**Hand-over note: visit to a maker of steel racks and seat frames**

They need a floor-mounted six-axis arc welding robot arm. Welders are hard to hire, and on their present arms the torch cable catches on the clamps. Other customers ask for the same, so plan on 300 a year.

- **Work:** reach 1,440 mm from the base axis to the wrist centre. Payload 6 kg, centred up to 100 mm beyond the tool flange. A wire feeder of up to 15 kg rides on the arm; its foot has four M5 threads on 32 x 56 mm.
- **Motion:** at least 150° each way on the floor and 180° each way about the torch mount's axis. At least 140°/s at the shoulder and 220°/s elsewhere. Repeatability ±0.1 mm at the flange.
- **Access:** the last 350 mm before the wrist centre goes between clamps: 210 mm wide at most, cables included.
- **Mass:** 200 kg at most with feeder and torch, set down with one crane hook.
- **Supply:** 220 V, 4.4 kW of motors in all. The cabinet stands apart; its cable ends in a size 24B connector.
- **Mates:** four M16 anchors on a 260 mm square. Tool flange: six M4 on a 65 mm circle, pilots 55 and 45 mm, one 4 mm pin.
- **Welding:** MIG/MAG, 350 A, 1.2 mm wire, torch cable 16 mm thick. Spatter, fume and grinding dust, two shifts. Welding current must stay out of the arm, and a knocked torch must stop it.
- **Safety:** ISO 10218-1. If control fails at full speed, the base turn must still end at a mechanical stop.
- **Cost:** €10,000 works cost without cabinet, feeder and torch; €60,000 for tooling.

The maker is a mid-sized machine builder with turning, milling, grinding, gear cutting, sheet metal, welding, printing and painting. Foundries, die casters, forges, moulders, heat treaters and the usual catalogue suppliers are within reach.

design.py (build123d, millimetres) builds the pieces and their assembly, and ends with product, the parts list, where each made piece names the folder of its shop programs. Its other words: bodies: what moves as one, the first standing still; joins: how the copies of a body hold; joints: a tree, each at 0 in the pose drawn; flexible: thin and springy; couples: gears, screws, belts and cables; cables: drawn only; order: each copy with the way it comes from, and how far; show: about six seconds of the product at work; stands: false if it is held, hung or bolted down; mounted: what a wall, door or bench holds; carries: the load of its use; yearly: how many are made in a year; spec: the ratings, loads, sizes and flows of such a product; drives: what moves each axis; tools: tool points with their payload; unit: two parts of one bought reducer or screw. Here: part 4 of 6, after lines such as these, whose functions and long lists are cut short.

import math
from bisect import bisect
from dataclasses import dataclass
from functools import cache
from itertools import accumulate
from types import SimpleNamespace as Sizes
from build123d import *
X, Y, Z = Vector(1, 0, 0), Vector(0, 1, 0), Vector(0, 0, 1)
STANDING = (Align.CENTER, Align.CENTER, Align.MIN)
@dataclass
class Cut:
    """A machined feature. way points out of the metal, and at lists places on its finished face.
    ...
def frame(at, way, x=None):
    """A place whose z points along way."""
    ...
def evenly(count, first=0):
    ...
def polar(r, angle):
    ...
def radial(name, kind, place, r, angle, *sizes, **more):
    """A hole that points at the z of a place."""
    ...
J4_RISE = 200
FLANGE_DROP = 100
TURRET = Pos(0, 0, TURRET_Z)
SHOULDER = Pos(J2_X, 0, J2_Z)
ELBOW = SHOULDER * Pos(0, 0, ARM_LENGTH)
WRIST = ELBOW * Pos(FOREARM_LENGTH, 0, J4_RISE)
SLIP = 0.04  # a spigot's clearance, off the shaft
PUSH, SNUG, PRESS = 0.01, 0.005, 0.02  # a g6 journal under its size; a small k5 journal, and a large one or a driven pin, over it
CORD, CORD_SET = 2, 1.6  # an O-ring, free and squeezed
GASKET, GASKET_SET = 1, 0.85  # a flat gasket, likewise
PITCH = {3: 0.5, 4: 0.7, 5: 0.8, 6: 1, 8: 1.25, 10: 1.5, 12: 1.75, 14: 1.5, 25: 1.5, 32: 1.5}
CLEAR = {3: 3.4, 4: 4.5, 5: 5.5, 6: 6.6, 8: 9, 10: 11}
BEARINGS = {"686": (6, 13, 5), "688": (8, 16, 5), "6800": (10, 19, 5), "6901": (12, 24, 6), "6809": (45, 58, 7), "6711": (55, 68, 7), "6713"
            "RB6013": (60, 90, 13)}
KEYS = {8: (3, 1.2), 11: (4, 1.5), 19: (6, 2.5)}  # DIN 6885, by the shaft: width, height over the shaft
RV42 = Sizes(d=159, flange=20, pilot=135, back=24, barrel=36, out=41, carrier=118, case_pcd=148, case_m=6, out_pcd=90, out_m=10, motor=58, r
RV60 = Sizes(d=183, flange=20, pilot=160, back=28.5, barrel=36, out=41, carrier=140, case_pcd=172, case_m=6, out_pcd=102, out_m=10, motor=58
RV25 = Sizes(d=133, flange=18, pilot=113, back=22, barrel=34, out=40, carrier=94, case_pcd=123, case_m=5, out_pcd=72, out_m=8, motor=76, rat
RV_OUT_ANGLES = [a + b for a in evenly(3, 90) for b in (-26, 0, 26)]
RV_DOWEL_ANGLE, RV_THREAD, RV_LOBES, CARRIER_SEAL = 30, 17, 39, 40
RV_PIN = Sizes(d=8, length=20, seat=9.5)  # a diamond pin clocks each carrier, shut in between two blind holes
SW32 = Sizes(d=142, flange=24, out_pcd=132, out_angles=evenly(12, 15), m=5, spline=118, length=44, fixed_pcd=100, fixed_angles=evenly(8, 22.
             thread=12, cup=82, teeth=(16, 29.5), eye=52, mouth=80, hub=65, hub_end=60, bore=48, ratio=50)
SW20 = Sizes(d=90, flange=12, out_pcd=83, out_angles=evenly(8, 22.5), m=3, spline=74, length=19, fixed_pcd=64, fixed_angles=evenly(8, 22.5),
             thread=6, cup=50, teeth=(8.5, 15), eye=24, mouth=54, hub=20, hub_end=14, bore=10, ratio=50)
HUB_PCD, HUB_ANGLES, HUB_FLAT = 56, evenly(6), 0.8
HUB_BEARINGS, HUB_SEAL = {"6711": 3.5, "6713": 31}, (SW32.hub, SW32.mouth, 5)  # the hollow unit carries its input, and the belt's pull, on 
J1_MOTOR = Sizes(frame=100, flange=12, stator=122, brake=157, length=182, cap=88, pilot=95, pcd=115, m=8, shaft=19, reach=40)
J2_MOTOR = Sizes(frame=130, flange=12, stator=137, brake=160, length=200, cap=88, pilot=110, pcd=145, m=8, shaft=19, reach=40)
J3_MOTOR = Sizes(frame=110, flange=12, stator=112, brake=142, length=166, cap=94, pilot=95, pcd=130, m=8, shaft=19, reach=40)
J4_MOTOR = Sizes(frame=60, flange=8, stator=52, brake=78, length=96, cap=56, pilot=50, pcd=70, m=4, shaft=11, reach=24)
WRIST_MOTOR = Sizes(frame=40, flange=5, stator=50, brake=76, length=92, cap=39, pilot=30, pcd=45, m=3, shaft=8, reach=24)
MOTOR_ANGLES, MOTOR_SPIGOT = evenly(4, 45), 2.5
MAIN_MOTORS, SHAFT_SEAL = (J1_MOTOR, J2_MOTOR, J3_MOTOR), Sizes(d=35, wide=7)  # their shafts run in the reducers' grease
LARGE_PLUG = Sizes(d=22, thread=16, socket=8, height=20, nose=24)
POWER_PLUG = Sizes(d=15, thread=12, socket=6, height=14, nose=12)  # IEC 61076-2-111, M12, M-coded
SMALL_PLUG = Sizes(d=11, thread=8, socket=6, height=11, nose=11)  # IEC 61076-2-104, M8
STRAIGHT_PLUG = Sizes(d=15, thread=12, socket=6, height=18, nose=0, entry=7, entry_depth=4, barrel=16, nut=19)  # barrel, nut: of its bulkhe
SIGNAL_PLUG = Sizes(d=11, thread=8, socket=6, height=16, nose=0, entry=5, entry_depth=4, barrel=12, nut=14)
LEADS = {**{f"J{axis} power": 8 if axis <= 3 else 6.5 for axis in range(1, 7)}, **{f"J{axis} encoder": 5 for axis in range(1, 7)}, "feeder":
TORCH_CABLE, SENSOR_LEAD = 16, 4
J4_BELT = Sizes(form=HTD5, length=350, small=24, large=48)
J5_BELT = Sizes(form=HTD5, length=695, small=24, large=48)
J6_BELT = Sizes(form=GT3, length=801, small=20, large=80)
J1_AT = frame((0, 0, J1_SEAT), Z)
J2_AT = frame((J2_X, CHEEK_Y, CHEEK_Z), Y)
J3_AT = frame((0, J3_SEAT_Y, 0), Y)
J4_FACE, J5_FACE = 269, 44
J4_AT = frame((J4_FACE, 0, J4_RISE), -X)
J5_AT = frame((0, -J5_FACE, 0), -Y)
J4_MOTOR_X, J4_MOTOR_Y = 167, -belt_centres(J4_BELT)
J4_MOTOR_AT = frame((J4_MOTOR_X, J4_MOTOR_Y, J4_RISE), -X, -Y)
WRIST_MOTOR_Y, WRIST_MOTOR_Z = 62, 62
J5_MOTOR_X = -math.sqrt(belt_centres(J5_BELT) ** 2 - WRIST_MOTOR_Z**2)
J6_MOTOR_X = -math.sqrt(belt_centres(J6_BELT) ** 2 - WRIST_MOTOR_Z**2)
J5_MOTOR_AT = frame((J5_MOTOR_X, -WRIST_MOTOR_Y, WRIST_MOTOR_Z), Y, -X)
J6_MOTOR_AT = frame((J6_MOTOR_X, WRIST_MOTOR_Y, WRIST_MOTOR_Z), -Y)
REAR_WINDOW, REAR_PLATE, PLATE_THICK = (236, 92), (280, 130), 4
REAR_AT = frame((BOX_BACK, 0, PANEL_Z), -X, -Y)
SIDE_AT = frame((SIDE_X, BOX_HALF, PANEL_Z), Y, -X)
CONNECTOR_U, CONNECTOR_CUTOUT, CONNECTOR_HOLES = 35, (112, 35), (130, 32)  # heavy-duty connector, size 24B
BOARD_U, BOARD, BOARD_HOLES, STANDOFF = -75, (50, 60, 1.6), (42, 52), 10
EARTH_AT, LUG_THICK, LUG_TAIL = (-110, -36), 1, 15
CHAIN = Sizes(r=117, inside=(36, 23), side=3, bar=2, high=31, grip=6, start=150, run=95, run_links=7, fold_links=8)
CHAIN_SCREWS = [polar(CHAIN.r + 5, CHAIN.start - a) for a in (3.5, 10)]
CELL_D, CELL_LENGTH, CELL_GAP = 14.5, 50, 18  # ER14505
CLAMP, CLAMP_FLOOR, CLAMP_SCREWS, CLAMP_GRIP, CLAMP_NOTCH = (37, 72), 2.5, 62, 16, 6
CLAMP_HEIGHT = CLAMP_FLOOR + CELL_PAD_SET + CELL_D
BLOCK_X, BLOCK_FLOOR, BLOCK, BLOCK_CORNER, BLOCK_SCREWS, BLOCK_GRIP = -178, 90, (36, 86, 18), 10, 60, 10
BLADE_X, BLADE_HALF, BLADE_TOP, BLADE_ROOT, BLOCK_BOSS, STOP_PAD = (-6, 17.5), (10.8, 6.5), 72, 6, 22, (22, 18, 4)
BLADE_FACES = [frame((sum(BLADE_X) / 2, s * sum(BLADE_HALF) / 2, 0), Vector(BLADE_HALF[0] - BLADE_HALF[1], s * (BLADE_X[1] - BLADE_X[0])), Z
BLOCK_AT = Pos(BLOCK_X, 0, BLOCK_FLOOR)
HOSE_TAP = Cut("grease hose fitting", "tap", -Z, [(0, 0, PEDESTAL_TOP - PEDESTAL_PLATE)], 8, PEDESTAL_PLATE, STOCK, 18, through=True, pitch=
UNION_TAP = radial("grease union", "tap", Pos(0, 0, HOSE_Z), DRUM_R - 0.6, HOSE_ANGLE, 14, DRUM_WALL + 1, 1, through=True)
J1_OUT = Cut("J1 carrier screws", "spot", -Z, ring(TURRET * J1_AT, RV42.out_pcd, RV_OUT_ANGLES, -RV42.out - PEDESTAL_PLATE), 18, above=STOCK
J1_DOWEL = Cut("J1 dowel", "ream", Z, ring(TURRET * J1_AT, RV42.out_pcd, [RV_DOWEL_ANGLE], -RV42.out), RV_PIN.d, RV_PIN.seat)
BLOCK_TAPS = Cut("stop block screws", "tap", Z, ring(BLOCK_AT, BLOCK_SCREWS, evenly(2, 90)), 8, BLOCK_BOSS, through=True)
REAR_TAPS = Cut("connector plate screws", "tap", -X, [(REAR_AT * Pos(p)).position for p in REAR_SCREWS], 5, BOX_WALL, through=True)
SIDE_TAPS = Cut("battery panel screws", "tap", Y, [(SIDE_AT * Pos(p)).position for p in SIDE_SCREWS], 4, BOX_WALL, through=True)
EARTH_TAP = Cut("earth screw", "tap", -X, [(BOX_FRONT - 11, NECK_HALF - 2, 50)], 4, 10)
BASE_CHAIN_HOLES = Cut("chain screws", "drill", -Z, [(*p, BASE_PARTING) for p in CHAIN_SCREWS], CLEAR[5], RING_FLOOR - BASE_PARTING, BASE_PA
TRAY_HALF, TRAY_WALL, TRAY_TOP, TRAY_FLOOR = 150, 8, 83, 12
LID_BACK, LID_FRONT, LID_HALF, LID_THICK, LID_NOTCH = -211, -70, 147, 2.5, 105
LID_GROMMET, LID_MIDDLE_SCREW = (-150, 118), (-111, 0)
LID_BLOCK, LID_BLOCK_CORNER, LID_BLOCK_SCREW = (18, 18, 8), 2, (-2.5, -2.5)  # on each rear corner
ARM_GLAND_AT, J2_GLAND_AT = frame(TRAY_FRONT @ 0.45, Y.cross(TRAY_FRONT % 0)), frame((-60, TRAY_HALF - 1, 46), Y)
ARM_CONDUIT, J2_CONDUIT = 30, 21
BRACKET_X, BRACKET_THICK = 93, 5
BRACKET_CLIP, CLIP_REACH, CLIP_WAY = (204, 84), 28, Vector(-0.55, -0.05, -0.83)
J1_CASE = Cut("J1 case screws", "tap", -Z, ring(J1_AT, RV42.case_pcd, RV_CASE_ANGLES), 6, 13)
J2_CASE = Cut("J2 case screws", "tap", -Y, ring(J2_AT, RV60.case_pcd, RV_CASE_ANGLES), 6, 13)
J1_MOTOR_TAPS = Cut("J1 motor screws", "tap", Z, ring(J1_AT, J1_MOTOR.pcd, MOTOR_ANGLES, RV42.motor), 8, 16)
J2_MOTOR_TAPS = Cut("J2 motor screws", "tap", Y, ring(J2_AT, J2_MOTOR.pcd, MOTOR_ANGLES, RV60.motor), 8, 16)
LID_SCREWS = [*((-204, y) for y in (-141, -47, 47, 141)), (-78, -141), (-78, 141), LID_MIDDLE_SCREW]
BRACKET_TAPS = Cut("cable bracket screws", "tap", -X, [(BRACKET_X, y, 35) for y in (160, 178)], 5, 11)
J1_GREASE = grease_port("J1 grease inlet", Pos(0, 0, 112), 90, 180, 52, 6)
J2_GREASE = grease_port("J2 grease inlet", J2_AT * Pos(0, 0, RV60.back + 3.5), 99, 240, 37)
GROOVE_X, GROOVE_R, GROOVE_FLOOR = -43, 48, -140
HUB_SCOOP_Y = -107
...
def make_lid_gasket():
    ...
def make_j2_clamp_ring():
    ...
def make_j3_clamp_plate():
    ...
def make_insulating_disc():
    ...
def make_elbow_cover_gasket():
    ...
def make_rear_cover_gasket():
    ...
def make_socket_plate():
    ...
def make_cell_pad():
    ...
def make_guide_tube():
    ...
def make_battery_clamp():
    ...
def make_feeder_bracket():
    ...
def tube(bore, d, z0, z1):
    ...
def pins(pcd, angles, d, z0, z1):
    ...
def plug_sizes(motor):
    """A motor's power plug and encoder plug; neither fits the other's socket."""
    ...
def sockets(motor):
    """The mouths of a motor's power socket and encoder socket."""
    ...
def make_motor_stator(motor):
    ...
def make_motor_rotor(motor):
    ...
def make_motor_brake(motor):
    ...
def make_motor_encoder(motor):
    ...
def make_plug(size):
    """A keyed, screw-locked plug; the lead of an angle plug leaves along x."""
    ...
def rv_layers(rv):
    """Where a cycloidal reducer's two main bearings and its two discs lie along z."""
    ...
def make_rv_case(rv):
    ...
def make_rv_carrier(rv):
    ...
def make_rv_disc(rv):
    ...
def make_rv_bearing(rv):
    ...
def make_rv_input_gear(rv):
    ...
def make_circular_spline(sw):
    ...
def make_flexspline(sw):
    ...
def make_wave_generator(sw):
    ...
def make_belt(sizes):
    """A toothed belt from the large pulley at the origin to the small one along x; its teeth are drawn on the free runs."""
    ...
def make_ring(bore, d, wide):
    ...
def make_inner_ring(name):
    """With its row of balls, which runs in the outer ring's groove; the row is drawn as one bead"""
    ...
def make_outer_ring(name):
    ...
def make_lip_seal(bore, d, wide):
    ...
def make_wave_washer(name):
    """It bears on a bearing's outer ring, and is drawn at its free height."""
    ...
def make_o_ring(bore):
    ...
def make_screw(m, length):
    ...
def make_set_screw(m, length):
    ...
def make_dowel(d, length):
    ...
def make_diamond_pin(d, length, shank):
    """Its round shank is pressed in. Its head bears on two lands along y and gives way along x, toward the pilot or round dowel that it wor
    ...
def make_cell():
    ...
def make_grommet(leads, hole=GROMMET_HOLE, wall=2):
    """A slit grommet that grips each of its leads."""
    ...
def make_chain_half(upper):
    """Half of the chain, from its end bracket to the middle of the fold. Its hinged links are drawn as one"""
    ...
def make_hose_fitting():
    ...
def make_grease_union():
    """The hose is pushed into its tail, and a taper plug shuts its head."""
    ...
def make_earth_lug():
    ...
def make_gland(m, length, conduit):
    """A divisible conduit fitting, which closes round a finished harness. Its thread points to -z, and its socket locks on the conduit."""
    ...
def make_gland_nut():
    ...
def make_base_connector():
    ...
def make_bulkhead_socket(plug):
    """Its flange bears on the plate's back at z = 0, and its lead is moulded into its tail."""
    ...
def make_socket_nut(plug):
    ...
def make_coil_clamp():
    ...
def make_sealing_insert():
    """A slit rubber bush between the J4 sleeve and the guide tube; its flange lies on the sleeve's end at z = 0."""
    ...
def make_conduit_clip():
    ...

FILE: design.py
def make_wire_feeder():
    with BuildPart() as feeder:
        add(prism(corners([(-43, 0), (44, 0), (44, 21), (-52, 21)]), Plane.XZ, -36, 34))  # foot
        add(prism(oblong(-122, 100, 19, 107, 10), Plane.XZ, -34, 8))  # roller plate
        add(prism(oblong(-124, -50, 23, 115, 22), Plane.XZ, 0, 32))  # roller guards
        add(prism(oblong(-58, 22, 20, 113, 22), Plane.XZ, 0, 33))
        add([peg((x, 0, z), -Y, 5, 36) for x in (-87, -18) for z in (45, 93)])  # their screws
        add(spun([(0, 30), (5, 30), (5, 40), (8, 40), (8, 48, 2), (0, 48)], frame((-87, 0, 93), -Y)))  # thumb screw
        add([peg((x, -8, 19), -Y, 5, 24) for x in (-92, -18)])  # hinges
        add([peg((x, 0, z), -Y, 15, 26) for x in (40, 74) for z in (61, 93)])  # drive and pressure rolls
        add([peg((x, 0, z), -Y, 6, 31) for x in (40, 74) for z in (61, 93)])
        add([spun([(0, 99), (12, 99), (12, top, 2), (0, top)], Pos(x, -6)) for x, top in ((-62, 149), (84, 155))])  # pressure knobs
        add(spun([(0, -138), (55, -138, 3), (55, -128, 3), (0, -120)], frame((0, -8, 96), X)) & block(-150, 0, -56, 70, 0, 170))  # wire inlet shield
        add(spun([(0, 30), (33, 30), (33, 122, 5), (0, 122)], frame((-10, 0, 71), Y)))  # motor
        add(FEEDER_OUTLET * tube(0, 2 * OUTLET_R, -40, 0))
        add([FEEDER_OUTLET * tube(0, POWER_PIN.d, -POWER_PIN.seat - 1, 0), PIN_SCREW * tube(0, 5, -1, OUTLET_R),
             LOOP_SOCKET * tube(0, SIGNAL_PLUG.thread, -SIGNAL_PLUG.socket, 0)], mode=Mode.SUBTRACT)
        add([peg((x, y, 0), Z, 2.5, 12) for x, y, _ in INSULATOR_HOLES.at], mode=Mode.SUBTRACT)
        add(FEEDER_SOCKET * tube(0, STRAIGHT_PLUG.thread, -STRAIGHT_PLUG.socket, 0), mode=Mode.SUBTRACT)
    return feeder.part


def key_slot(pin, r):
    """The slot, from r outward, in which one of the holder's pins slides along the axis."""
    half, z = (KEY_PIN + PUSH) / 2, pin.at[0].Z
    return Rot(0, 0, KEY_PIN_ANGLE) * block(r, HOLDER_R, -half, half, z - 4, z + 4)


def make_collision_sensor():
    holder, seat, spigot = Pos(0, 0, HOLDER_TOP - SENSOR_TOP), SENSOR_FLOOR - SENSOR_FLANGE, HOLDER_SPIGOT - SLIP
    outside = (-127, (spigot, -122), (HOLDER_SPIGOT - 2 * SPIGOT_GROOVE, -116), (spigot, holder.position.Z), (40, -111), (44, -63), (80, -39), (97, seat), (104, 0))
    with BuildPart() as sensor:
        add(turned((outside, (-127, (SWIVEL.sleeve, -63), (40, SENSOR_FLOOR), (ADAPTER_D, 0)))))
        add([*pins(SENSOR_PCD, SENSOR_ANGLES, 8, -39, seat), *pins(SENSOR_PCD, SENSOR_ANGLES, CLEAR[4], seat, SENSOR_FLOOR)], mode=Mode.SUBTRACT)
        add([*pins(SENSOR_PIN_PCD, [SENSOR_PIN_ANGLE], KEY_PIN + PUSH, seat + 1, SENSOR_FLOOR), holder * key_slot(HOLDER_PIN, 12.5)], mode=Mode.SUBTRACT)
        add([SENSOR_SOCKET * tube(0, SMALL_PLUG.d + 1, 0, 5), SENSOR_SOCKET * tube(0, SMALL_PLUG.thread, -SMALL_PLUG.socket, 0)], mode=Mode.SUBTRACT)
        add(SWIVEL_SCREW * tube(0, 5, 0, 14), mode=Mode.SUBTRACT)
    return sensor.part


def make_sensor_collar():
    with BuildPart() as collar:
        add(turned(((-63, (98, -49), (96, -47), (97, -39)), (-63, (80, -39)))))
        add(LAMP_AT * tube(0, LAMP_D, 0, 5), mode=Mode.SUBTRACT)
        add(pins(102, evenly(2, 45), 10, -50, -39), mode=Mode.SUBTRACT)  # spanner notches
    return collar.part


def make_sensor_lamp():
    with BuildPart() as lamp:
        Cylinder(LAMP_D / 2, 4, align=STANDING)
        fillet(lamp.edges().sort_by(Axis.Z)[-1], 1)
    return lamp.part


def make_sensor_boot():
    with BuildPart() as boot:
        add(spun([(20.7, -112.5), (32, -112.5, 5), (32, -94, 3), (47, -80, 5), (47, -63.6),
                  (43, -63.6), (43, -78), (28, -92), (28, -102), (20.7, -104)]))  # stretched over the sensor's neck
    return boot.part


def neck_tube(d, bore, above=0, beyond=0):
    """A tube along the swan neck, which stands out of the jacket's two ends."""
    with BuildPart() as neck:
        with BuildLine(Plane.XZ):
            drop = Line((0, above), (0, -TUBE_DROP))
            bend = JernArc(drop @ 1, drop % 1, TUBE_RADIUS, -TUBE_ANGLE)
            Line(bend @ 1, bend @ 1 + (bend % 1) * (TUBE_END + beyond))
        with BuildSketch(Plane.XY.offset(above)):
            Circle(d / 2)
            Circle(bore / 2, mode=Mode.SUBTRACT)
        sweep()
    return neck.part


def make_torch_neck():
    """The jacket of the bought swan neck, which its maker bends as one with sleeve and core."""
    holder = Pos(0, 0, HOLDER_TOP - TUBE_TOP)
    with BuildPart() as neck:
        add(neck_tube(TUBE_D, TUBE_D - 2 * TUBE_WALL))
        add(spun(NECK_SWELL, Pos(0, 0, -TUBE_TOP) * NOZZLE_AT))
        add(tube(TUBE_D - SLIP, TUBE_D + 1, -48, 0), mode=Mode.SUBTRACT)  # ground shank
        add(holder * key_slot(NECK_PIN, 6), mode=Mode.SUBTRACT)
        add([holder * frame(cut.at[0], cut.way, Z) * block(-3, 3, -5, 5, -cut.depth, 0) for cut in NECK_TAPS], mode=Mode.SUBTRACT)
    return neck.part


def make_neck_core():
    return neck_tube(CORE_D, CORE_BORE, CORE_ABOVE, CORE_BEYOND)


def make_neck_sleeve():
    return neck_tube(TUBE_D - 2 * TUBE_WALL, CORE_D, CORE_ABOVE - CORE_PIN, CORE_BEYOND - CORE_THREAD)


def make_swivel_socket():
    """The half of the rotary coupling that turns with the neck. Each of its two bores holds a louvred contact band and an O-ring"""
    start, (collar, z0, z1) = CORE_ABOVE - CORE_PIN, SWIVEL.collar
    bore = (start, (CORE_D, CORE_ABOVE), (CORE_BORE, SWIVEL.start), (CORE_D, z0), (collar, z1), (CORE_D, SWIVEL.end))
    return turned(((start, (TORCH_CABLE, SWIVEL.end)), bore))


def make_cable_end():
    """The stem of the rotary coupling, which is crimped on the torch cable; a collar keeps it in the socket."""
    collar, z0, z1 = SWIVEL.collar
    outside = (SWIVEL.start + SLIP, (CORE_D - SLIP, z0 + SLIP), (collar - SLIP, z1 - SLIP), (CORE_D - SLIP, SWIVEL.end + SLIP), (TORCH_CABLE, CABLE_END))
    return turned((outside, (SWIVEL.start + SLIP, (CORE_BORE, CABLE_END))))


def make_swivel_sleeve():
    d = SWIVEL.sleeve - SLIP
    outside = (0, (d, SWIVEL.screw_z - 2.6), (SWIVEL.groove, SWIVEL.screw_z + 2.6), (d, CABLE_END))
    return turned((outside, (0, (TUBE_D - 2 * TUBE_WALL + 0.2, CORE_ABOVE - CORE_PIN), (TORCH_CABLE, SWIVEL.end), (TORCH_CABLE + 0.4, CABLE_END))))


def make_power_pin():
    return turned(((-POWER_PIN.seat, (POWER_PIN.d - PUSH, 0), (TORCH_CABLE, POWER_PIN.crimp)), (-POWER_PIN.seat, (CORE_BORE, POWER_PIN.crimp))))


def make_nozzle_seat():
    holes = [radial("spanner holes", "drill", Pos(0, 0, 19), 11, a, 4, 2) for a in evenly(4)]
    return turned(((0, (22, 25), (TUBE_D, 37)), (0, (TUBE_D, TUBE_THREAD), (TUBE_D - 2 * TUBE_WALL + 0.1, 37))), holes)


def make_gas_diffuser():
    seat = TUBE_THREAD + CORE_BEYOND
    ports = [Cut("gas ports", "drill", way, [way * 8 + Z * (seat + 3.5)], 3, 16, through=True) for way in (X, Y)]
    bore = (seat - CORE_THREAD, (CORE_D, seat), (CORE_BORE, TIP_SEAT - 3), (LINER_D + 0.3, TIP_SEAT - 1), (6, TIP_SEAT + 8))
    return turned(((seat - CORE_THREAD, (15, seat + 1), (13, TIP_SEAT - 2), (10, TIP_SEAT + 8)), bore), ports)


def make_gas_nozzle():
    return turned(((25, (22, 64), ((22, 18), 67), (18, 98)), (25, (TUBE_D, 37), (19, 63), (15, 98))))


def make_contact_tip():
    return turned(((TIP_SEAT, (6, TIP_SEAT + 8), (8, TIP_END - 7), ((8, 4), TIP_END)), (TIP_SEAT, (WIRE_D + 0.2, TIP_END))))


# ================================================================ Places
def on(link, cut, lift=0):
    """Where the screws of a set of holes bear: lift above the holes' face."""
    return [link * frame(Vector(p) + cut.way * lift, cut.way) for p in cut.at]


def over(place, points, z):
    return [place * Pos(u, v, z) for u, v in points]


def plugged(joint, place, motor, ways):
    """A motor's two plugs by the names of their leads: the size, and the place with x along the way in which the lead leaves."""
    mouths = [Plane(place * mouth) for mouth in sockets(motor)]
    return {f"{joint} {kind}": (size, frame(mouth.origin, mouth.z_dir, way)) for kind, size, mouth, way in zip(LEAD_PAIR, plug_sizes(motor), mouths, ways)}


def of_size(size, plugs):
    return [place for own, place in plugs.values() if own is size]


FLOOR, FLIP = Location(), Rot(180, 0, 0)
J1, J2, J3, J4, J5 = TURRET * J1_AT, TURRET * J2_AT, ELBOW * J3_AT, ELBOW * J4_AT, WRIST * J5_AT
M1, M2, M3 = (place * Pos(0, 0, rv.motor) * Rot(0, 0, turn) for place, rv, turn in ((J1, RV42, 90), (J2, RV60, 180), (J3, RV25, -90)))
GEAR1, GEAR2, GEAR3 = (motor * Pos(0, 0, -rv.motor) for motor, rv in ((M1, RV42), (M2, RV60), (M3, RV25)))
PLATE4 = ELBOW * J4_MOTOR_AT * Pos(0, 0, -J4_PLATE_THICK)
M4, M5, M6 = ELBOW * J4_MOTOR_AT * Rot(0, 0, 90), WRIST * J5_MOTOR_AT, WRIST * J6_MOTOR_AT
PULLEY_ON_MOTOR = Pos(0, 0, -PULLEY_GAP) * FLIP
MOTOR_SEAL = Pos(0, 0, -MOTOR_SPIGOT - CORD_SET / 2)
SHAFT_SEAL_AT = Pos(0, 0, SHAFT_SEAL.wide - MOTOR_SPIGOT) * FLIP
GEAR_SCREW = Pos(0, 0, -J1_MOTOR.reach - 38) * FLIP
PLUGS = {**plugged("J1", M1, J1_MOTOR, (-X, -X)), **plugged("J2", M2, J2_MOTOR, (2 * Y - Z, Y - 2 * Z)), **plugged("J3", M3, J3_MOTOR, (-X, -X)),
         **plugged("J4", M4, J4_MOTOR, (-Y, X - Y)), **plugged("J5", M5, WRIST_MOTOR, [Z / 4 - X] * 2), **plugged("J6", M6, WRIST_MOTOR, [Z / 4 + X] * 2),
         "sensor": (SMALL_PLUG, WRIST * Pos(0, 0, SENSOR_TOP) * SENSOR_SOCKET), "loop": (SIGNAL_PLUG, ELBOW * FEEDER_AT * LOOP_SOCKET),
         "feeder": (STRAIGHT_PLUG, ELBOW * FEEDER_AT * FEEDER_SOCKET)}
SOCKET_PLATE_AT = ELBOW * side(SOCKET_Y).location
ELBOW_PLUGS = {name: (SOCKET_PLUGS[name], SOCKET_PLATE_AT * Pos(x, SOCKET_Z, SOCKET_BARREL)) for name, x in SOCKET_X.items()}
POWER_SOCKETS, SIGNAL_SOCKETS = ([p * Pos(0, 0, -SOCKET_BARREL) for p in of_size(size, ELBOW_PLUGS)] for size in (STRAIGHT_PLUG, SIGNAL_PLUG))
J4_LINE = ELBOW * frame((0, 0, J4_RISE), X)
SLEEVE_ENDS = (J4_FACE + ROOT_WALL - SLEEVE_LENGTH, J4_FACE + ROOT_WALL)
BACK_COVER, OUTLET = ELBOW * BACK_AT * Pos(0, 0, GASKET_SET), ELBOW * FEEDER_AT * FEEDER_OUTLET
REAR_PANEL, SIDE_PANEL = REAR_AT * Pos(0, 0, GASKET_SET), SIDE_AT * Pos(0, 0, GASKET_SET)
CELL_CLAMP = SIDE_PANEL * Pos(0, 0, -CLAMP_HEIGHT)
BOARD_AT = REAR_PANEL * Pos(BOARD_U, 0, PLATE_THICK - STANDOFF) * FLIP
EARTH_LUGS = [frame(EARTH_TAP.at[0], -X, Z), frame((REAR_PANEL * Pos(EARTH_AT)).position, X, Z)]
STOP_PADS = [BLOCK_AT * face * Pos(BLADE_TOP - STOP_PAD[1] / 2 - 1, 0) * Rot(0, 0, 90) for face in BLADE_FACES]
HOSE_ENDS = on(FLOOR, HOSE_TAP) + on(FLOOR, UNION_TAP)
GREASE_PLUGS = [*on(TURRET, J1_GREASE[0]), *on(TURRET, J2_GREASE[0]), *on(SHOULDER, J2_VENT[0]), *on(SHOULDER, J3_VENT[0]), *on(ELBOW, J3_GREASE),
                HOSE_ENDS[1] * Pos(0, 0, 9), *on(WRIST, WRIST_GREASE), *on(WRIST, WRIST_VENT[0])]
BRACKET_AT = TURRET * frame((BRACKET_X - BRACKET_THICK, 0, 0), X)
CLIP_AT = TURRET * Pos(BRACKET_X - BRACKET_THICK, *BRACKET_CLIP)
ARM_GLAND, J2_GLAND = TURRET * ARM_GLAND_AT, TURRET * J2_GLAND_AT

LID_AT = TURRET * Pos(0, 0, TRAY_TOP + GASKET_SET)
LID_GROMMET_AT = LID_AT * Pos(LID_GROMMET) * Rot(0, 0, 180)
LID_CORNERS = {LID_SCREWS[0]: 0, LID_SCREWS[3]: -90}
LID_BLOCKS = [LID_AT * Pos(*p, LID_THICK) * Rot(0, 0, turn) * Pos(-Vector(LID_BLOCK_SCREW)) for p, turn in LID_CORNERS.items()]
SPOUT = ELBOW * SPOUT_AT
SPOUT_GLAND = SPOUT * Pos(0, 0, SPOUT_RECESS) * FLIP
GUIDE_AT = SHOULDER * Pos(GROOVE_X, GROOVE_FLOOR, GUIDE_Z)
INSULATOR_AT = ELBOW * FEEDER_AT * Pos(0, 0, -INSULATOR)
NEAR, FAR = WRIST * frame((0, 0, 0), -Y), WRIST * frame((0, 0, 0), Y, -Z)
PINION = WRIST * frame((0, 0, PINION_Z), Y, -Z)
RING_AT = WRIST * frame((0, 0, PINION_Z), -Z)
FLANGE = WRIST * Pos(0, 0, -FLANGE_DROP)
GEAR_COVER_AT, J6_CAP_AT = WRIST * Pos(0, GEAR_FACE, 0), WRIST * Pos(0, 0, WRIST_FOOT - GASKET_SET)
CARRIER_PINS = [p for link, hole in ((FLOOR, J1_DOWEL), (SHOULDER, J2_DOWEL), (SHOULDER, J3_DOWEL)) for p in on(link, hole, -RV_PIN.seat)]
GEAR_COVER_PINS = on(WRIST, GEAR_DOWELS, -GEAR_DOWEL_SEAT)
SENSOR, HOLDER = WRIST * Pos(0, 0, SENSOR_TOP), WRIST * Pos(0, 0, HOLDER_TOP)
NECK, NOZZLE = WRIST * Pos(0, 0, TUBE_TOP), WRIST * NOZZLE_AT
HOLLOW_PULLEY = J4 * Pos(0, 0, SW32.hub_end - 3)

if __name__ == "__main__":
    rv42_disc, rv60_disc, rv25_disc = map(make_rv_disc, (RV42, RV60, RV25))
    wrist_stator, wrist_rotor, wrist_brake, wrist_encoder = (make(WRIST_MOTOR) for make in (make_motor_stator, make_motor_rotor, make_motor_brake, make_motor_encoder))
    wrist_plate, cover_gasket = make_wrist_motor_plate(), make_belt_cover_gasket()
    large_plug, small_plug, cell, gland = make_plug(LARGE_PLUG), make_plug(SMALL_PLUG), make_cell(), make_gland(32, 11, ARM_CONDUIT)
    power_plug, straight_plug, signal_plug = map(make_plug, (POWER_PLUG, STRAIGHT_PLUG, SIGNAL_PLUG))
    earth_lug, cell_pad, lid_block, sealing_insert = make_earth_lug(), make_cell_pad(), make_lid_corner_block(), make_sealing_insert()
    stop_pad, clamp_plate = make_j1_stop_pad(), make_j3_clamp_plate()
    assembly = Compound(children=[
        FLOOR * make_base(),  # Base-1
        BLOCK_AT * make_j1_stop_block(),  # J1 stop block-1
        *[p * stop_pad for p in STOP_PADS],  # J1 stop pad
        *[p * make_screw(8, 30) for p in on(FLOOR, BLOCK_TAPS, BLOCK_GRIP)],  # Stop block screw
        HOSE_ENDS[0] * make_hose_fitting(),  # Grease hose fitting-1
        HOSE_ENDS[1] * make_grease_union(),  # Grease union-1
        REAR_AT * make_connector_gasket(),  # Connector gasket-1
        REAR_PANEL * make_connector_plate(),  # Connector plate-1
        *[p * make_screw(5, 12) for p in on(FLOOR, REAR_TAPS, GASKET_SET + PLATE_THICK)],  # Connector plate screw
        REAR_PANEL * Pos(CONNECTOR_U, 0, PLATE_THICK) * make_base_connector(),  # Base connector-1
        *[p * make_screw(4, 8) for p in over(REAR_PANEL, CONNECTOR_SCREWS, PLATE_THICK + 4)],  # Connector screw
        *[p * make_ring(4.3, 8, LUG_THICK) for p in EARTH_LUGS],  # Earth washer
        *[p * Pos(0, 0, LUG_THICK) * earth_lug for p in EARTH_LUGS],  # Earth lug
        EARTH_LUGS[0] * Pos(0, 0, 2 * LUG_THICK) * make_screw(4, 10),  # Earth screw-1
        EARTH_LUGS[1] * Pos(0, 0, 2 * LUG_THICK) * make_screw(4, 6),  # Plate earth screw-1
        FLOOR * make_chain_half(False),  # J1 chain lower half-1
        FLOOR * make_chain_half(True),  # J1 chain upper half-1
        *[p * make_screw(5, 16) for p in on(FLOOR, BASE_CHAIN_HOLES) + over(TURRET, CHAIN_SCREWS, TRAY_FLOOR)],  # Chain screw
        *[p * make_ring(3, 4.2, STANDOFF) for p in over(REAR_PANEL * FLIP, BOARD_SCREWS, -PLATE_THICK)],  # Standoff
        BOARD_AT * make_battery_board(),  # Battery board-1
        *[p * make_screw(3, 8) for p in over(BOARD_AT, grid(BOARD_HOLES), BOARD[2])],  # Board screw
        SIDE_AT * make_battery_gasket(),  # Battery gasket-1
        SIDE_PANEL * make_battery_panel(),  # Battery panel-1
        *[p * make_screw(4, 12) for p in on(FLOOR, SIDE_TAPS, GASKET_SET + PLATE_THICK)],  # Battery panel screw
        *[SIDE_PANEL * Pos(s * CELL_GAP / 2, 0, -CELL_D / 2) * Rot(90, 0, 0) * cell for s in (-1, 1)],  # Encoder cell
        CELL_CLAMP * make_battery_clamp(),  # Battery clamp-1
        *[CELL_CLAMP * Pos(s * CELL_GAP / 2, 0, CLAMP_FLOOR) * cell_pad for s in (-1, 1)],  # Cell pad
        *[p * make_screw(3, 20) for p in over(CELL_CLAMP * FLIP, CELL_SCREWS, CLAMP_GRIP - CLAMP_HEIGHT)],  # Battery clamp screw

        J1 * make_rv_case(RV42),  # RV42 case-1
        J1 * make_rv_carrier(RV42),  # RV42 carrier-1
        *[J1 * Pos(0, 0, z) * rv42_disc for z in rv_layers(RV42).discs],  # RV42 cycloid disc
        *[J1 * Pos(0, 0, z) * make_rv_bearing(RV42) for z in rv_layers(RV42).bearings],  # RV42 main bearing
        GEAR1 * make_rv_input_gear(RV42),  # RV42 input gear-1
        J1 * Pos(0, 0, 1 - RV42.barrel) * make_lip_seal(RV42.carrier, RV42.pilot - 8, 6),  # RV42 lip seal-1
        J1 * Pos(0, 0, 9.35) * make_o_ring(RV42.pilot - 3.6),  # RV42 O-ring-1
        J2 * make_rv_case(RV60),  # RV60 case-1
        J2 * make_rv_carrier(RV60),  # RV60 carrier-1
        *[J2 * Pos(0, 0, z) * rv60_disc for z in rv_layers(RV60).discs],  # RV60 cycloid disc
        *[J2 * Pos(0, 0, z) * make_rv_bearing(RV60) for z in rv_layers(RV60).bearings],  # RV60 main bearing
        GEAR2 * make_rv_input_gear(RV60),  # RV60 input gear-1
        J2 * Pos(0, 0, 1 - RV60.barrel) * make_lip_seal(RV60.carrier, RV60.pilot - 8, 6),  # RV60 lip seal-1
        J2 * Pos(0, 0, 9.35) * make_o_ring(RV60.pilot - 3.6),  # RV60 O-ring-1
        J3 * make_rv_case(RV25),  # RV25 case-1
        J3 * make_rv_carrier(RV25),  # RV25 carrier-1
        *[J3 * Pos(0, 0, z) * rv25_disc for z in rv_layers(RV25).discs],  # RV25 cycloid disc
        *[J3 * Pos(0, 0, z) * make_rv_bearing(RV25) for z in rv_layers(RV25).bearings],  # RV25 main bearing
        GEAR3 * make_rv_input_gear(RV25),  # RV25 input gear-1
        J3 * Pos(0, 0, 1 - RV25.barrel) * make_lip_seal(RV25.carrier, RV25.pilot - 8, 6),  # RV25 lip seal-1
        J3 * Pos(0, 0, 9.35) * make_o_ring(RV25.pilot - 3.6),  # RV25 O-ring-1
        *[p * Pos(0, 0, -rv.out - CORD_SET / 2) * make_o_ring(CARRIER_SEAL - 2 * CORD) for p, rv in ((J1, RV42), (J2, RV60), (J3, RV25))],  # Carrier O-ring
        M1 * MOTOR_SEAL * make_o_ring(J1_MOTOR.pilot - 2 * CORD),  # J1 motor O-ring-1
        M2 * MOTOR_SEAL * make_o_ring(J2_MOTOR.pilot - 2 * CORD),  # J2 motor O-ring-1
        M3 * MOTOR_SEAL * make_o_ring(J3_MOTOR.pilot - 2 * CORD),  # J3 motor O-ring-1
        *[p * GEAR_SCREW * make_screw(6, 50) for p in (M1, M2, M3)],  # Input gear screw
        *[p * Rot(0, 0, RV_DOWEL_ANGLE) * make_diamond_pin(RV_PIN.d, RV_PIN.length, RV_PIN.seat) for p in CARRIER_PINS],  # Carrier dowel
        *[p * make_screw(10, 30) for p in on(FLOOR, J1_OUT)],  # J1 carrier screw
        *[p * make_screw(6, 30) for p in on(TURRET, J1_CASE, RV42.flange)],  # J1 case screw
        SHOULDER * ARM_J2 * Pos(0, 0, -RV60.out - J2_OUT.depth - CLAMP_THICK) * make_j2_clamp_ring(),  # J2 clamp ring-1
        *[p * make_screw(10, 30) for p in on(SHOULDER, J2_OUT, CLAMP_THICK)],  # J2 carrier screw
        *[p * make_screw(6, 30) for p in on(TURRET, J2_CASE, RV42.flange)],  # J2 case screw
        *[SHOULDER * ARM_J3 * Pos(0, 0, -RV25.out - J3_OUT.depth - CLAMP_THICK) * Rot(0, 0, a) * clamp_plate for a in evenly(3)],  # J3 clamp plate
        *[p * make_screw(8, 35) for p in on(SHOULDER, J3_OUT, CLAMP_THICK)],  # J3 carrier screw
        *[p * make_screw(5, 30) for p in on(ELBOW, J3_CASE, RV25.flange)],  # J3 case screw

        M1 * make_motor_stator(J1_MOTOR),  # J1 motor stator-1
        M1 * make_motor_rotor(J1_MOTOR),  # J1 motor rotor-1
        M1 * make_motor_brake(J1_MOTOR),  # J1 motor brake-1
        M1 * make_motor_encoder(J1_MOTOR),  # J1 motor encoder-1
        M1 * SHAFT_SEAL_AT * make_lip_seal(J1_MOTOR.shaft, SHAFT_SEAL.d, SHAFT_SEAL.wide),  # J1 motor seal-1
        M2 * make_motor_stator(J2_MOTOR),  # J2 motor stator-1
        M2 * make_motor_rotor(J2_MOTOR),  # J2 motor rotor-1
        M2 * make_motor_brake(J2_MOTOR),  # J2 motor brake-1
        M2 * make_motor_encoder(J2_MOTOR),  # J2 motor encoder-1
        M2 * SHAFT_SEAL_AT * make_lip_seal(J2_MOTOR.shaft, SHAFT_SEAL.d, SHAFT_SEAL.wide),  # J2 motor seal-1
        M3 * make_motor_stator(J3_MOTOR),  # J3 motor stator-1
        M3 * make_motor_rotor(J3_MOTOR),  # J3 motor rotor-1
        M3 * make_motor_brake(J3_MOTOR),  # J3 motor brake-1
        M3 * make_motor_encoder(J3_MOTOR),  # J3 motor encoder-1
        M3 * SHAFT_SEAL_AT * make_lip_seal(J3_MOTOR.shaft, SHAFT_SEAL.d, SHAFT_SEAL.wide),  # J3 motor seal-1
        M4 * make_motor_stator(J4_MOTOR),  # J4 motor stator-1
        M4 * make_motor_rotor(J4_MOTOR),  # J4 motor rotor-1
        M4 * make_motor_brake(J4_MOTOR),  # J4 motor brake-1
        M4 * make_motor_encoder(J4_MOTOR),  # J4 motor encoder-1
        *[p * wrist_stator for p in (M5, M6)],  # Wrist motor stator
        *[p * wrist_rotor for p in (M5, M6)],  # Wrist motor rotor
        *[p * wrist_brake for p in (M5, M6)],  # Wrist motor brake
        *[p * wrist_encoder for p in (M5, M6)],  # Wrist motor encoder
        *[p * large_plug for p in of_size(LARGE_PLUG, PLUGS)],  # Large plug
        *[p * power_plug for p in of_size(POWER_PLUG, PLUGS)],  # Power plug
        *[p * small_plug for p in of_size(SMALL_PLUG, PLUGS)],  # Small plug
        *[p * straight_plug for p in of_size(STRAIGHT_PLUG, ELBOW_PLUGS)],  # Straight plug
        *[p * signal_plug for p in of_size(SIGNAL_PLUG, ELBOW_PLUGS) + of_size(SIGNAL_PLUG, PLUGS)],  # Signal plug
        *[p * straight_plug for p in of_size(STRAIGHT_PLUG, PLUGS)],  # Feeder plug
        *[p * make_screw(8, 25) for p in on(TURRET, J1_MOTOR_TAPS, J1_MOTOR.flange)],  # J1 motor screw
        *[p * make_screw(8, 25) for p in on(TURRET, J2_MOTOR_TAPS, J2_MOTOR.flange)],  # J2 motor screw
        *[p * make_screw(8, 25) for p in on(ELBOW, J3_MOTOR_TAPS, J3_MOTOR.flange)],  # J3 motor screw
        *[p * make_screw(4, 12) for p in over(M4, motor_holes(J4_MOTOR), J4_MOTOR.flange)],  # J4 motor screw
        *[p * make_screw(3, 8) for p in over(M5, motor_holes(WRIST_MOTOR), WRIST_MOTOR.flange)],  # J5 motor screw
        *[p * make_screw(3, 8) for p in over(M6, motor_holes(WRIST_MOTOR), WRIST_MOTOR.flange)],  # J6 motor screw

        TURRET * make_turret(),  # Turret-1
        TURRET * Pos(0, 0, TRAY_TOP) * make_lid_gasket(),  # Lid gasket-1
        LID_AT * make_tray_lid(),  # Tray lid-1
        *[p * make_screw(4, 10) for p in over(LID_AT, [p for p in LID_SCREWS if p not in LID_CORNERS], LID_THICK)],  # Lid screw
        *[p * lid_block for p in LID_BLOCKS],  # Lid corner block
        *[p * make_screw(4, 14) for corner in LID_BLOCKS for p in on(corner, LID_BLOCK_HOLE)],  # Lid corner screw
        BRACKET_AT * make_cable_bracket(),  # Cable bracket-1
        *[p * make_screw(5, 12) for p in on(TURRET, BRACKET_TAPS, BRACKET_THICK)],  # Cable bracket screw
        CLIP_AT * make_conduit_clip(),  # Conduit clip-1
        BRACKET_AT * Pos(*BRACKET_CLIP, BRACKET_THICK) * make_screw(5, 16),  # Clip screw-1
        *[p * gland for p in (ARM_GLAND, SPOUT_GLAND)],  # Arm conduit gland
        SPOUT * Pos(0, 0, SPOUT_RECESS + SPOUT_WEB) * make_gland_nut(),  # Gland nut-1
        J2_GLAND * make_gland(25, 7, J2_CONDUIT),  # J2 conduit gland-1
        LID_GROMMET_AT * make_grommet([(u, 0, LEADS[f"J1 {kind}"]) for kind, u in LEAD_PAIR.items()], wall=LID_THICK),  # Lid grommet-1
        BACK_COVER * Pos(BACK_GROMMETS[0]) * make_grommet([(0, 0, GUIDE_TUBE.d)], WIPER_HOLE),  # Tube wiper-1
        BACK_COVER * Pos(BACK_GROMMETS[1]) * make_grommet([(*p, LEADS[name]) for name, p in BACK_LEADS.items()], PLUG_HOLE),  # Lead grommet-1
        WRIST * FLOOR_GROMMET * make_grommet([(*p, LEADS[name]) for name, p in FLOOR_LEADS.items()], PLUG_HOLE, FLOOR_WEB),  # Forearm grommet-1
        *[p * make_set_screw(8, 8) for p in GREASE_PLUGS],  # Grease plug

        SHOULDER * make_lower_arm(),  # Lower arm-1
        SHOULDER * frame((0, HUB_SCOOP_Y + CAP_THICK + 8, 0), -Y) * make_shoulder_cap(),  # Shoulder cap-1
        *[p * make_ring(*BUFFER) for p in on(SHOULDER, J2_STOPS)],  # J2 buffer
        *[p * make_screw(12, 30) for p in on(SHOULDER, J2_STOPS, BUFFER[2])],  # J2 buffer screw
        *[p * make_screw(10, 16) for p in on(ELBOW, J3_STOPS)],  # Stop screw
        GUIDE_AT * make_conduit_guide(),  # Conduit guide-1
        *[p * make_screw(5, 10) for p in on(SHOULDER, GUIDE_TAPS, 4)],  # Guide screw

        ELBOW * make_elbow_housing(),  # Elbow housing-1
        ELBOW * side(SEAM_Y).location * make_elbow_cover_gasket(),  # Elbow cover gasket-1
        ELBOW * make_elbow_cover(),  # Elbow cover-1
        *[p * make_screw(4, 16) for p in on(ELBOW, COVER_TAPS, COVER_GRIP)],  # Elbow cover screw
        ELBOW * COIL_CLAMP_AT * make_coil_clamp(),  # Coil clamp-1
        *[p * make_screw(4, 16) for p in on(ELBOW, COIL_CLAMP_HOLES)],  # Coil clamp screw
        SOCKET_PLATE_AT * make_socket_plate(),  # Socket plate-1
        *[p * make_screw(4, 10) for p in on(ELBOW, SOCKET_PLATE_TAPS, SOCKET_PLATE_THICK)],  # Socket plate screw
        *[p * make_bulkhead_socket(STRAIGHT_PLUG) for p in POWER_SOCKETS],  # Power socket
        *[p * make_bulkhead_socket(SIGNAL_PLUG) for p in SIGNAL_SOCKETS],  # Signal socket
        *[p * Pos(0, 0, SOCKET_PLATE_THICK) * make_socket_nut(STRAIGHT_PLUG) for p in POWER_SOCKETS],  # Power socket nut
        *[p * Pos(0, 0, SOCKET_PLATE_THICK) * make_socket_nut(SIGNAL_PLUG) for p in SIGNAL_SOCKETS],  # Signal socket nut
        ELBOW * BACK_AT * make_rear_cover_gasket(),  # Rear cover gasket-1
        BACK_COVER * make_elbow_rear_cover(),  # Elbow rear cover-1
        *[p * make_screw(4, 10) for p in on(ELBOW, BACK_TAPS, GASKET_SET + BACK_THICK)],  # Rear cover screw
        ELBOW * Pos(0, 0, SEAT_Z) * make_feeder_bracket(),  # Feeder bracket-1
        *[p * make_screw(6, 16) for p in on(ELBOW, SEAT_TAPS, DECK_THICK)],  # Feeder bracket screw
        INSULATOR_AT * make_feeder_insulator(),  # Feeder insulator-1
        *[p * make_screw(5, 16) for p in on(INSULATOR_AT, INSULATOR_TAPS, DECK_THICK)],  # Insulator screw
        ELBOW * FEEDER_AT * make_wire_feeder(),  # Wire feeder-1
        *[p * make_screw(5, 16) for p in on(INSULATOR_AT, INSULATOR_HOLES)],  # Feeder screw
        OUTLET * make_power_pin(),  # Torch power pin-1
        *[p * Pos(0, 0, 12) * make_set_screw(5, 12) for p in (ELBOW * FEEDER_AT * PIN_SCREW, SENSOR * SWIVEL_SCREW)],  # Torch cable set screw

        J4 * make_circular_spline(SW32),  # J4 circular spline-1
        J4 * make_flexspline(SW32),  # J4 flexspline-1
        J4 * make_wave_generator(SW32),  # J4 wave generator-1
        J4 * Pos(0, 0, HUB_BEARINGS["6711"]) * make_inner_ring("6711"),  # 6711 inner ring-1
        J4 * Pos(0, 0, HUB_BEARINGS["6711"]) * make_outer_ring("6711"),  # 6711 outer ring-1
        J4 * Pos(0, 0, HUB_BEARINGS["6713"]) * make_inner_ring("6713"),  # 6713 inner ring-1
        J4 * Pos(0, 0, HUB_BEARINGS["6713"]) * make_outer_ring("6713"),  # 6713 outer ring-1
        J4 * Pos(0, 0, SW32.length) * FLIP * make_lip_seal(*HUB_SEAL),  # J4 input seal-1
        *[p * make_screw(5, 20) for p in on(ELBOW, J4_FIXED)],  # J4 spline screw
        *[p * make_screw(5, 35) for p, a in zip(on(WRIST, J4_OUT, SW32.flange), SW32.out_angles) if a not in J4_DOG_ANGLES],  # J4 output screw
        J4 * Pos(0, 0, SW32.flange) * make_j4_stop_dog(),  # J4 stop dog-1
        *[p * make_screw(5, 40) for p in on(J4 * Pos(0, 0, SW32.flange), J4_DOG_HOLES)],  # J4 dog screw
        *[p * make_ring(J4_DOWEL.d - 0.3, J4_DOWEL.buffer, J4_DOWEL.length - J4_DOWEL.seat) for p in on(ELBOW, J4_STOPS)],  # J4 buffer
        *[p * make_dowel(J4_DOWEL.d + PRESS, J4_DOWEL.length) for p in on(ELBOW, J4_STOPS, -J4_DOWEL.seat)],  # J4 stop dowel
        HOLLOW_PULLEY * make_j4_hollow_pulley(),  # J4 hollow pulley-1
        *[p * make_screw(3, 25) for p in on(HOLLOW_PULLEY, J4_PULLEY_HOLES)],  # Hollow pulley screw
        J4 * Pos(0, 0, -ROOT_WALL) * make_j4_sleeve(),  # J4 sleeve-1
        *[J4_LINE * Pos(0, 0, x) * Rot(0, turn, 0) * sealing_insert for x, turn in zip(SLEEVE_ENDS, (180, 0))],  # Sealing insert
        J4_LINE * Pos(0, 0, GUIDE_TUBE.start) * make_guide_tube(),  # Guide tube-1
        PLATE4 * make_j4_motor_plate(),  # J4 motor plate-1
        *[p * make_screw(4, 12) for p in on(ELBOW, J4_PLATE_TAPS, J4_PLATE_THICK)],  # J4 plate screw
        M4 * PULLEY_ON_MOTOR * make_j4_motor_pulley(),  # J4 motor pulley-1

        ELBOW * frame((J4_MOTOR_X + BELT_Y - WRIST_MOTOR_Y, 0, J4_RISE), X, -Y) * make_belt(J4_BELT),  # J4 belt-1
        *[p * PULLEY_ON_MOTOR * frame((motor.shaft / 2 + KEYS[motor.shaft][1] + 5, 0, PULLEY_HUB / 2), X) * make_set_screw(3, 5)
          for p, motor in ((M4, J4_MOTOR), (M5, WRIST_MOTOR), (M6, WRIST_MOTOR))],  # Pulley set screw

        WRIST * make_forearm(),  # Forearm-1
        *[p * make_screw(5, 8) for p in on(WRIST, TIE_TAP)],  # Cable tie screw
        *[WRIST * side(y).location * cover_gasket for y in (-SIDE_Y, SIDE_Y + GASKET)],  # Belt cover gasket
        WRIST * Pos(0, -SIDE_Y - GASKET_SET, 0) * make_j5_belt_cover(),  # J5 belt cover-1
        WRIST * Pos(0, SIDE_Y + GASKET_SET, 0) * make_j6_belt_cover(),  # J6 belt cover-1
        *[p * make_screw(4, 12) for p in on(WRIST, SIDE_COVER_TAPS[0], GASKET_SET + 4)],  # J5 cover screw
        *[p * make_screw(4, 12) for p in on(WRIST, SIDE_COVER_TAPS[1], GASKET_SET + 4)],  # J6 cover screw
        *[p * Pos(0, 0, -WRIST_PLATE_THICK) * wrist_plate for p in (M5, M6)],  # Wrist motor plate
        *[p * make_screw(4, 12) for p in on(WRIST, WRIST_PLATE_TAPS[0], WRIST_PLATE_THICK)],  # J5 plate screw
        *[p * make_screw(4, 12) for p in on(WRIST, WRIST_PLATE_TAPS[1], WRIST_PLATE_THICK)],  # J6 plate screw
        M5 * PULLEY_ON_MOTOR * make_j5_motor_pulley(),  # J5 motor pulley-1
        M6 * PULLEY_ON_MOTOR * make_j6_motor_pulley(),  # J6 motor pulley-1
        WRIST * frame((0, -BELT_Y, 0), -Y, (J5_MOTOR_X, 0, WRIST_MOTOR_Z)) * make_belt(J5_BELT),  # J5 belt-1
        WRIST * frame((0, BELT_Y, 0), Y, (J6_MOTOR_X, 0, WRIST_MOTOR_Z)) * make_belt(J6_BELT),  # J6 belt-1
        NEAR * Pos(0, 0, WRIST_PULLEY_Y) * make_wrist_pulley(),  # Wrist pulley-1
        FAR * Pos(0, 0, WRIST_PULLEY_Y) * make_j6_wrist_pulley(),  # J6 wrist pulley-1
        *[p * Pos(0, 0, WRIST_PULLEY_Y + 12) * make_ring(4.3, 12, 1) for p in (NEAR, FAR)],  # Pulley washer
        *[p * Pos(0, 0, WRIST_PULLEY_Y + 13) * make_screw(4, 10) for p in (NEAR, FAR)],  # Pulley screw

        J5 * make_circular_spline(SW20),  # J5 circular spline-1
        J5 * make_flexspline(SW20),  # J5 flexspline-1
        J5 * make_wave_generator(SW20),  # J5 wave generator-1
        *[p * make_screw(3, 12) for p in on(WRIST, J5_FIXED, 2)],  # J5 spline screw
        *[p * make_screw(3, 20) for p in on(WRIST, J5_OUT, SW20.flange)],  # J5 output screw
        NEAR * Pos(0, 0, J5_SHAFT_Y) * make_j5_input_shaft(),  # J5 input shaft-1
        NEAR * Pos(0, 0, J5_CAP_Y) * make_j5_bearing_cap(),  # J5 bearing cap-1
        NEAR * Pos(0, 0, J5_SHAFT_Y) * make_inner_ring("688"),  # 688 inner ring-1
        NEAR * Pos(0, 0, J5_SHAFT_Y) * make_outer_ring("688"),  # 688 outer ring-1
        NEAR * Pos(0, 0, J5_SHAFT_Y - WAVE_ROOM) * make_wave_washer("688"),  # J5 wave washer-1
        FAR * Pos(0, 0, J6_SHAFT_Y - WAVE_ROOM) * make_wave_washer("686"),  # J6 wave washer-1
        *[p * Pos(0, 0, INPUT_SEAL_Y) * FLIP * make_lip_seal(*INPUT_SEAL) for p in (NEAR, FAR)],  # Wrist input seal
        *[p * Pos(0, 0, WRIST_PULLEY_Y - 5) * make_inner_ring("6800") for p in (NEAR, FAR)],  # 6800 inner ring
        *[p * Pos(0, 0, WRIST_PULLEY_Y - 5) * make_outer_ring("6800") for p in (NEAR, FAR)],  # 6800 outer ring
        FAR * Pos(0, 0, TRUNNION_BEARING_Y) * make_inner_ring("6809"),  # 6809 inner ring-1
        FAR * Pos(0, 0, TRUNNION_BEARING_Y) * make_outer_ring("6809"),  # 6809 outer ring-1
        FAR * Pos(0, 0, TRUNNION_Y) * make_trunnion(),  # Trunnion-1
        *[p * make_screw(3, 12) for p in on(FAR * Pos(0, 0, TRUNNION_Y), TRUNNION_HOLES)],  # Trunnion screw

        WRIST * make_wrist_housing(),  # Wrist housing-1
        GEAR_COVER_AT * make_gear_cover(),  # Gear cover-1
        *[p * make_screw(3, 8) for p in on(GEAR_COVER_AT, GEAR_COVER_HOLES)],  # Gear cover screw
        GEAR_COVER_PINS[0] * make_dowel(4, 10),  # Gear cover dowel-1
        GEAR_COVER_PINS[1] * make_diamond_pin(4, 10, GEAR_DOWEL_SEAT),  # Gear cover diamond pin-1
        FAR * Pos(0, 0, J6_SHAFT_Y) * make_j6_input_shaft(),  # J6 input shaft-1
        PINION * Pos(0, 0, WHEEL_Y) * make_j6_spur_wheel(),  # J6 spur wheel-1
        PINION * make_bevel_pinion(),  # Bevel pinion-1
        *[p * make_inner_ring("686") for p in (FAR * Pos(0, 0, J6_SHAFT_Y), PINION * Pos(0, 0, GEAR_FACE))],  # 686 inner ring
        *[p * make_outer_ring("686") for p in (FAR * Pos(0, 0, J6_SHAFT_Y), PINION * Pos(0, 0, GEAR_FACE))],  # 686 outer ring
        PINION * Pos(0, 0, WHEEL_Y - 6) * make_inner_ring("6901"),  # 6901 inner ring-1
        PINION * Pos(0, 0, WHEEL_Y - 6) * make_outer_ring("6901"),  # 6901 outer ring-1
        PINION * Pos(0, 0, GEAR_FACE + BEARINGS["686"][2]) * make_ring(10, 12.9, PINION_SHIM),  # Pinion shim-1
        RING_AT * Pos(0, 0, BEVEL_RING[0][-1][1]) * make_ring(60.1, 68, BEVEL_SHIM),  # Bevel shim-1
        RING_AT * make_bevel_ring(),  # Bevel ring-1
        *[p * make_screw(3, 12) for p in on(RING_AT, RING_HOLES)],  # Bevel ring screw
        WRIST * Pos(0, 0, J6_BEARING_Z) * make_inner_ring("RB6013"),  # J6 bearing inner ring-1
        WRIST * Pos(0, 0, J6_BEARING_Z) * make_outer_ring("RB6013"),  # J6 bearing outer ring-1
        J6_CAP_AT * make_j6_cap_gasket(),  # J6 cap gasket-1
        J6_CAP_AT * make_j6_bearing_cap(),  # J6 bearing cap-1
        *[p * make_screw(4, 16) for p in on(J6_CAP_AT, J6_CAP_HOLES)],  # J6 cap screw
        J6_CAP_AT * Pos(0, 0, 1 - J6_CAP_THICK) * make_lip_seal(*J6_SEALS[0]),  # J6 lower seal-1
        WRIST * Pos(0, 0, -43.5) * FLIP * make_lip_seal(*J6_SEALS[1]),  # J6 upper seal-1
        FLANGE * make_tool_flange(),  # Tool flange-1

        FLANGE * make_torch_adapter(),  # Torch adapter-1
        *[p * make_screw(4, 12) for p in on(FLANGE, ADAPTER_HOLES)],  # Adapter screw
        *[p * make_dowel(KEY_PIN, 12) for cut in ADAPTER_PINS for p in on(FLANGE, cut, -cut.depth)],  # Adapter dowel
        SENSOR * Pos(0, 0, SENSOR_FLOOR) * make_insulating_disc(),  # Insulating disc-1
        SENSOR * make_collision_sensor(),  # Collision sensor-1
        *[p * make_screw(4, 16) for p in on(FLANGE, ADAPTER_TAPS, DISC_THICK + SENSOR_FLANGE)],  # Sensor screw
        SENSOR * make_sensor_collar(),  # Sensor collar-1
        SENSOR * LAMP_AT * make_sensor_lamp(),  # Sensor lamp-1
        SENSOR * make_sensor_boot(),  # Sensor boot-1
        HOLDER * make_neck_holder(),  # Neck holder-1
        *[p * make_set_screw(5, 8) for cut in HOLDER_TAPS + NECK_TAPS for p in on(HOLDER, cut, 8 - cut.depth)],  # Holder set screw
        *[p * make_dowel(KEY_PIN, 10) for p in on(HOLDER, HOLDER_PIN, -10)],  # Holder key pin
        *[p * make_dowel(KEY_PIN, 16) for p in on(HOLDER, NECK_PIN, -15.7)],  # Neck key pin
        NECK * make_torch_neck(),  # Torch neck-1
        NECK * make_neck_sleeve(),  # Neck sleeve-1
        NECK * make_neck_core(),  # Neck core-1
        NECK * make_cable_end(),  # Torch cable end-1
        NECK * make_swivel_socket(),  # Swivel socket-1
        NECK * make_swivel_sleeve(),  # Swivel sleeve-1
        NOZZLE * make_nozzle_seat(),  # Nozzle seat-1
        NOZZLE * make_gas_diffuser(),  # Gas diffuser-1
        NOZZLE * make_contact_tip(),  # Contact tip-1
        NOZZLE * make_gas_nozzle(),  # Gas nozzle-1
    ])


# ================================================================ The product
GREY, CREAM, BLACK = "#4c4e59 paint", "#e9e2d6 paint", "#1c1c1e paint"
SWAN_NECK = f"keyed MIG swan neck 350 A, {TUBE_ANGLE} degrees, with plug-in core"
ROTARY_COUPLING = "rotary coupling 350 A with gas seal and plug-in neck socket, on the coaxial MIG torch cable"
BEVEL_SET = f"matched bevel gear set, module {BEVEL_MODULE}, {BEVEL_TEETH[0]}:{BEVEL_TEETH[1]}, case-hardened to 60 HRC, ground and lapped, DIN 3965 grade 5"
ENERGY_CHAIN = f"circular energy chain, inside {CHAIN.inside[0]} x {CHAIN.inside[1]}, with tapped steel end brackets and strain relief"


def copies(name, last, first=1):
    return [f"{name}-{k}" for k in range(first, last + 1)]


def thread(male, d, start, end, pitch=None):
    return {"male": male, "d": d, "pitch": pitch or PITCH[d], "from": list(Vector(start)), "to": list(Vector(end))}


def tapped(pcd, angles, d, z0, z1):
    return [thread(False, d, (*polar(pcd / 2, a), z0), (*polar(pcd / 2, a), z1)) for a in angles]


def socket_thread(plug, place):
    return thread(False, plug.thread, place.position, (place * Pos(0, 0, -plug.socket)).position, 1)


def end_thread(d, length, beyond=0):
    """The fine thread on the lower end of a neck tube."""
    end = Pos(0, 0, -TUBE_TOP) * NOZZLE_AT * Pos(0, 0, TUBE_THREAD + beyond)
    return thread(True, d, (end * Pos(0, 0, -length)).position, end.position, 1)


def made(material, finish, *names):
    return {name: {"folder": name.lower().replace(" ", "_"), "material": material, "finish": finish} for name in names}


def bought(name, grams, material="steel", finish="steel", threads=()):
    return {"bought": name, "grams": grams, "material": material, "finish": finish, **({"threads": threads} if threads else {})}


def standard(size, *names):
    return {name: {"bought": size, "finish": "blackened steel"} for name in names}


def motor_pieces(label, motor, rating, grams):
    sealed = motor in MAIN_MOTORS
    name = f"AC servo motor 220 V {rating}, {motor.frame} frame, with {'oil-tight shaft, ' if sealed else ''}24 V brake and absolute encoder"
    mouths = list(map(socket_thread, plug_sizes(motor), sockets(motor)))
    on_stator = motor is not WRIST_MOTOR
    shaft = [thread(False, 6, Z * -motor.reach, Z * (16 - motor.reach))] * (motor.shaft > 12)
    return {f"{label} motor stator": bought(name, round(0.6 * grams), "aluminium", BLACK, mouths[:on_stator]),
            f"{label} motor rotor": bought(name, round(0.22 * grams), threads=shaft),
            f"{label} motor brake": bought(name, round(0.14 * grams), finish=BLACK),
            f"{label} motor encoder": bought(name, round(0.04 * grams), "aluminium", BLACK, mouths[on_stator:]),
            **({f"{label} motor seal": bought(name, 6, "rubber NBR", "black rubber")} if sealed else {})}


def plug_piece(name, grams, size):
    return bought(name, grams, "PA6", "black plastic", [thread(True, size.thread, (0, 0, 0), Z * (1 - size.socket), 1)])


def socket_pieces(label, name, grams, plug):
    threads = [socket_thread(plug, Pos(0, 0, SOCKET_BARREL)), thread(True, plug.barrel, (0, 0, 0), Z * SOCKET_BARREL, 1)]
    return {f"{label} socket": bought(name, grams, "brass", "steel", threads),
            f"{label} socket nut": bought(f"lock nut M{plug.barrel} x 1", round(0.15 * grams, 1), "brass", "steel", [thread(False, plug.barrel, (0, 0, 0), Z * SOCKET_NUT, 1)])}


def rv_pieces(size, rv, grams):
    name = f"cycloidal reducer RV-{size}N-{rv.ratio}"
    return {f"RV{size} case": bought(name, round(0.3 * grams)),
            f"RV{size} carrier": bought(name, round(0.4 * grams), threads=tapped(rv.out_pcd, RV_OUT_ANGLES, rv.out_m, -rv.out, RV_THREAD - rv.out)),
            f"RV{size} cycloid disc": bought(name, round(0.11 * grams)), f"RV{size} main bearing": bought(name, round(0.04 * grams)), f"RV{size} input gear": bought(name, 280),
            f"RV{size} lip seal": bought(name, 12, "rubber NBR", "black rubber"),
            f"RV{size} O-ring": {"bought": f"ORING {rv.pilot - 3.6:g}x2", "material": "rubber NBR"}}


def wave_pieces(label, sw, size, grams):
    name = f"strain wave reducer size {size}, {sw.ratio}:1, sealed, with crossed roller bearing"
    hub = tapped(HUB_PCD, HUB_ANGLES, 3, sw.hub_end, sw.hub_end - 8) * (sw is SW32)
    inside = {f"{bearing} {part} ring": bought(name, 30) for bearing in HUB_BEARINGS for part in ("inner", "outer")}
    inside[f"{label} input seal"] = bought(name, 10, "rubber NBR", "black rubber")
    return {f"{label} circular spline": bought(name, round(0.5 * grams), threads=tapped(sw.fixed_pcd, sw.fixed_angles, sw.m, sw.length, sw.length - sw.thread)),
            f"{label} flexspline": bought(name, round(0.3 * grams)), f"{label} wave generator": bought(name, round(0.2 * grams), threads=hub),
            **(inside if sw is SW32 else {})}


def motor_case(label, k=1):
    return [f"{label} motor {part}-{k}" for part in ("stator", "brake", "encoder")]


def whole_motor(label, k=1):
    return [*motor_case(label, k), f"{label} motor rotor-{k}"]


def rv_case(size):
    return [f"RV{size} case-1", *copies(f"RV{size} main bearing", 2), f"RV{size} lip seal-1"]


def rv_carrier(size):
    return [f"RV{size} carrier-1", *copies(f"RV{size} cycloid disc", 2)]  # the discs also orbit on their cranks


def rings(name, k=1):
    return [f"{name} inner ring-{k}", f"{name} outer ring-{k}"]


def put(names, way=None, travel=60):
    names = [names] if isinstance(names, str) else names
    return {"put": names, "from": list(way), "travel": travel} if way else {"put": names}


def group(name, *steps):
    return {"group": name, "steps": list(steps)}


def fit_reducer(joint, size, way):
    """A cycloidal reducer gets its O-ring and is screwed into its link from the side way."""
    return [group(f"{joint} reducer", put(rv_case(size) + rv_carrier(size)), put(f"RV{size} O-ring-1", -way, 25)),
            put(f"@{joint} reducer", way, 160), put(copies(f"{joint} case screw", 16), way, 160)]


def fit_motor(axis, gear, way):
    """A main motor gets its input gear, goes into its reducer and is screwed down."""
    joint = f"J{axis}"
    return [group(f"{joint} motor", put([*whole_motor(joint), f"{joint} motor seal-1"]), put(gear, -way), put(f"Input gear screw-{axis}", -way, 110)),
            put(f"{joint} motor O-ring-1", way, 250), put(f"@{joint} motor", way, 350), put(copies(f"{joint} motor screw", 4), way, 270)]
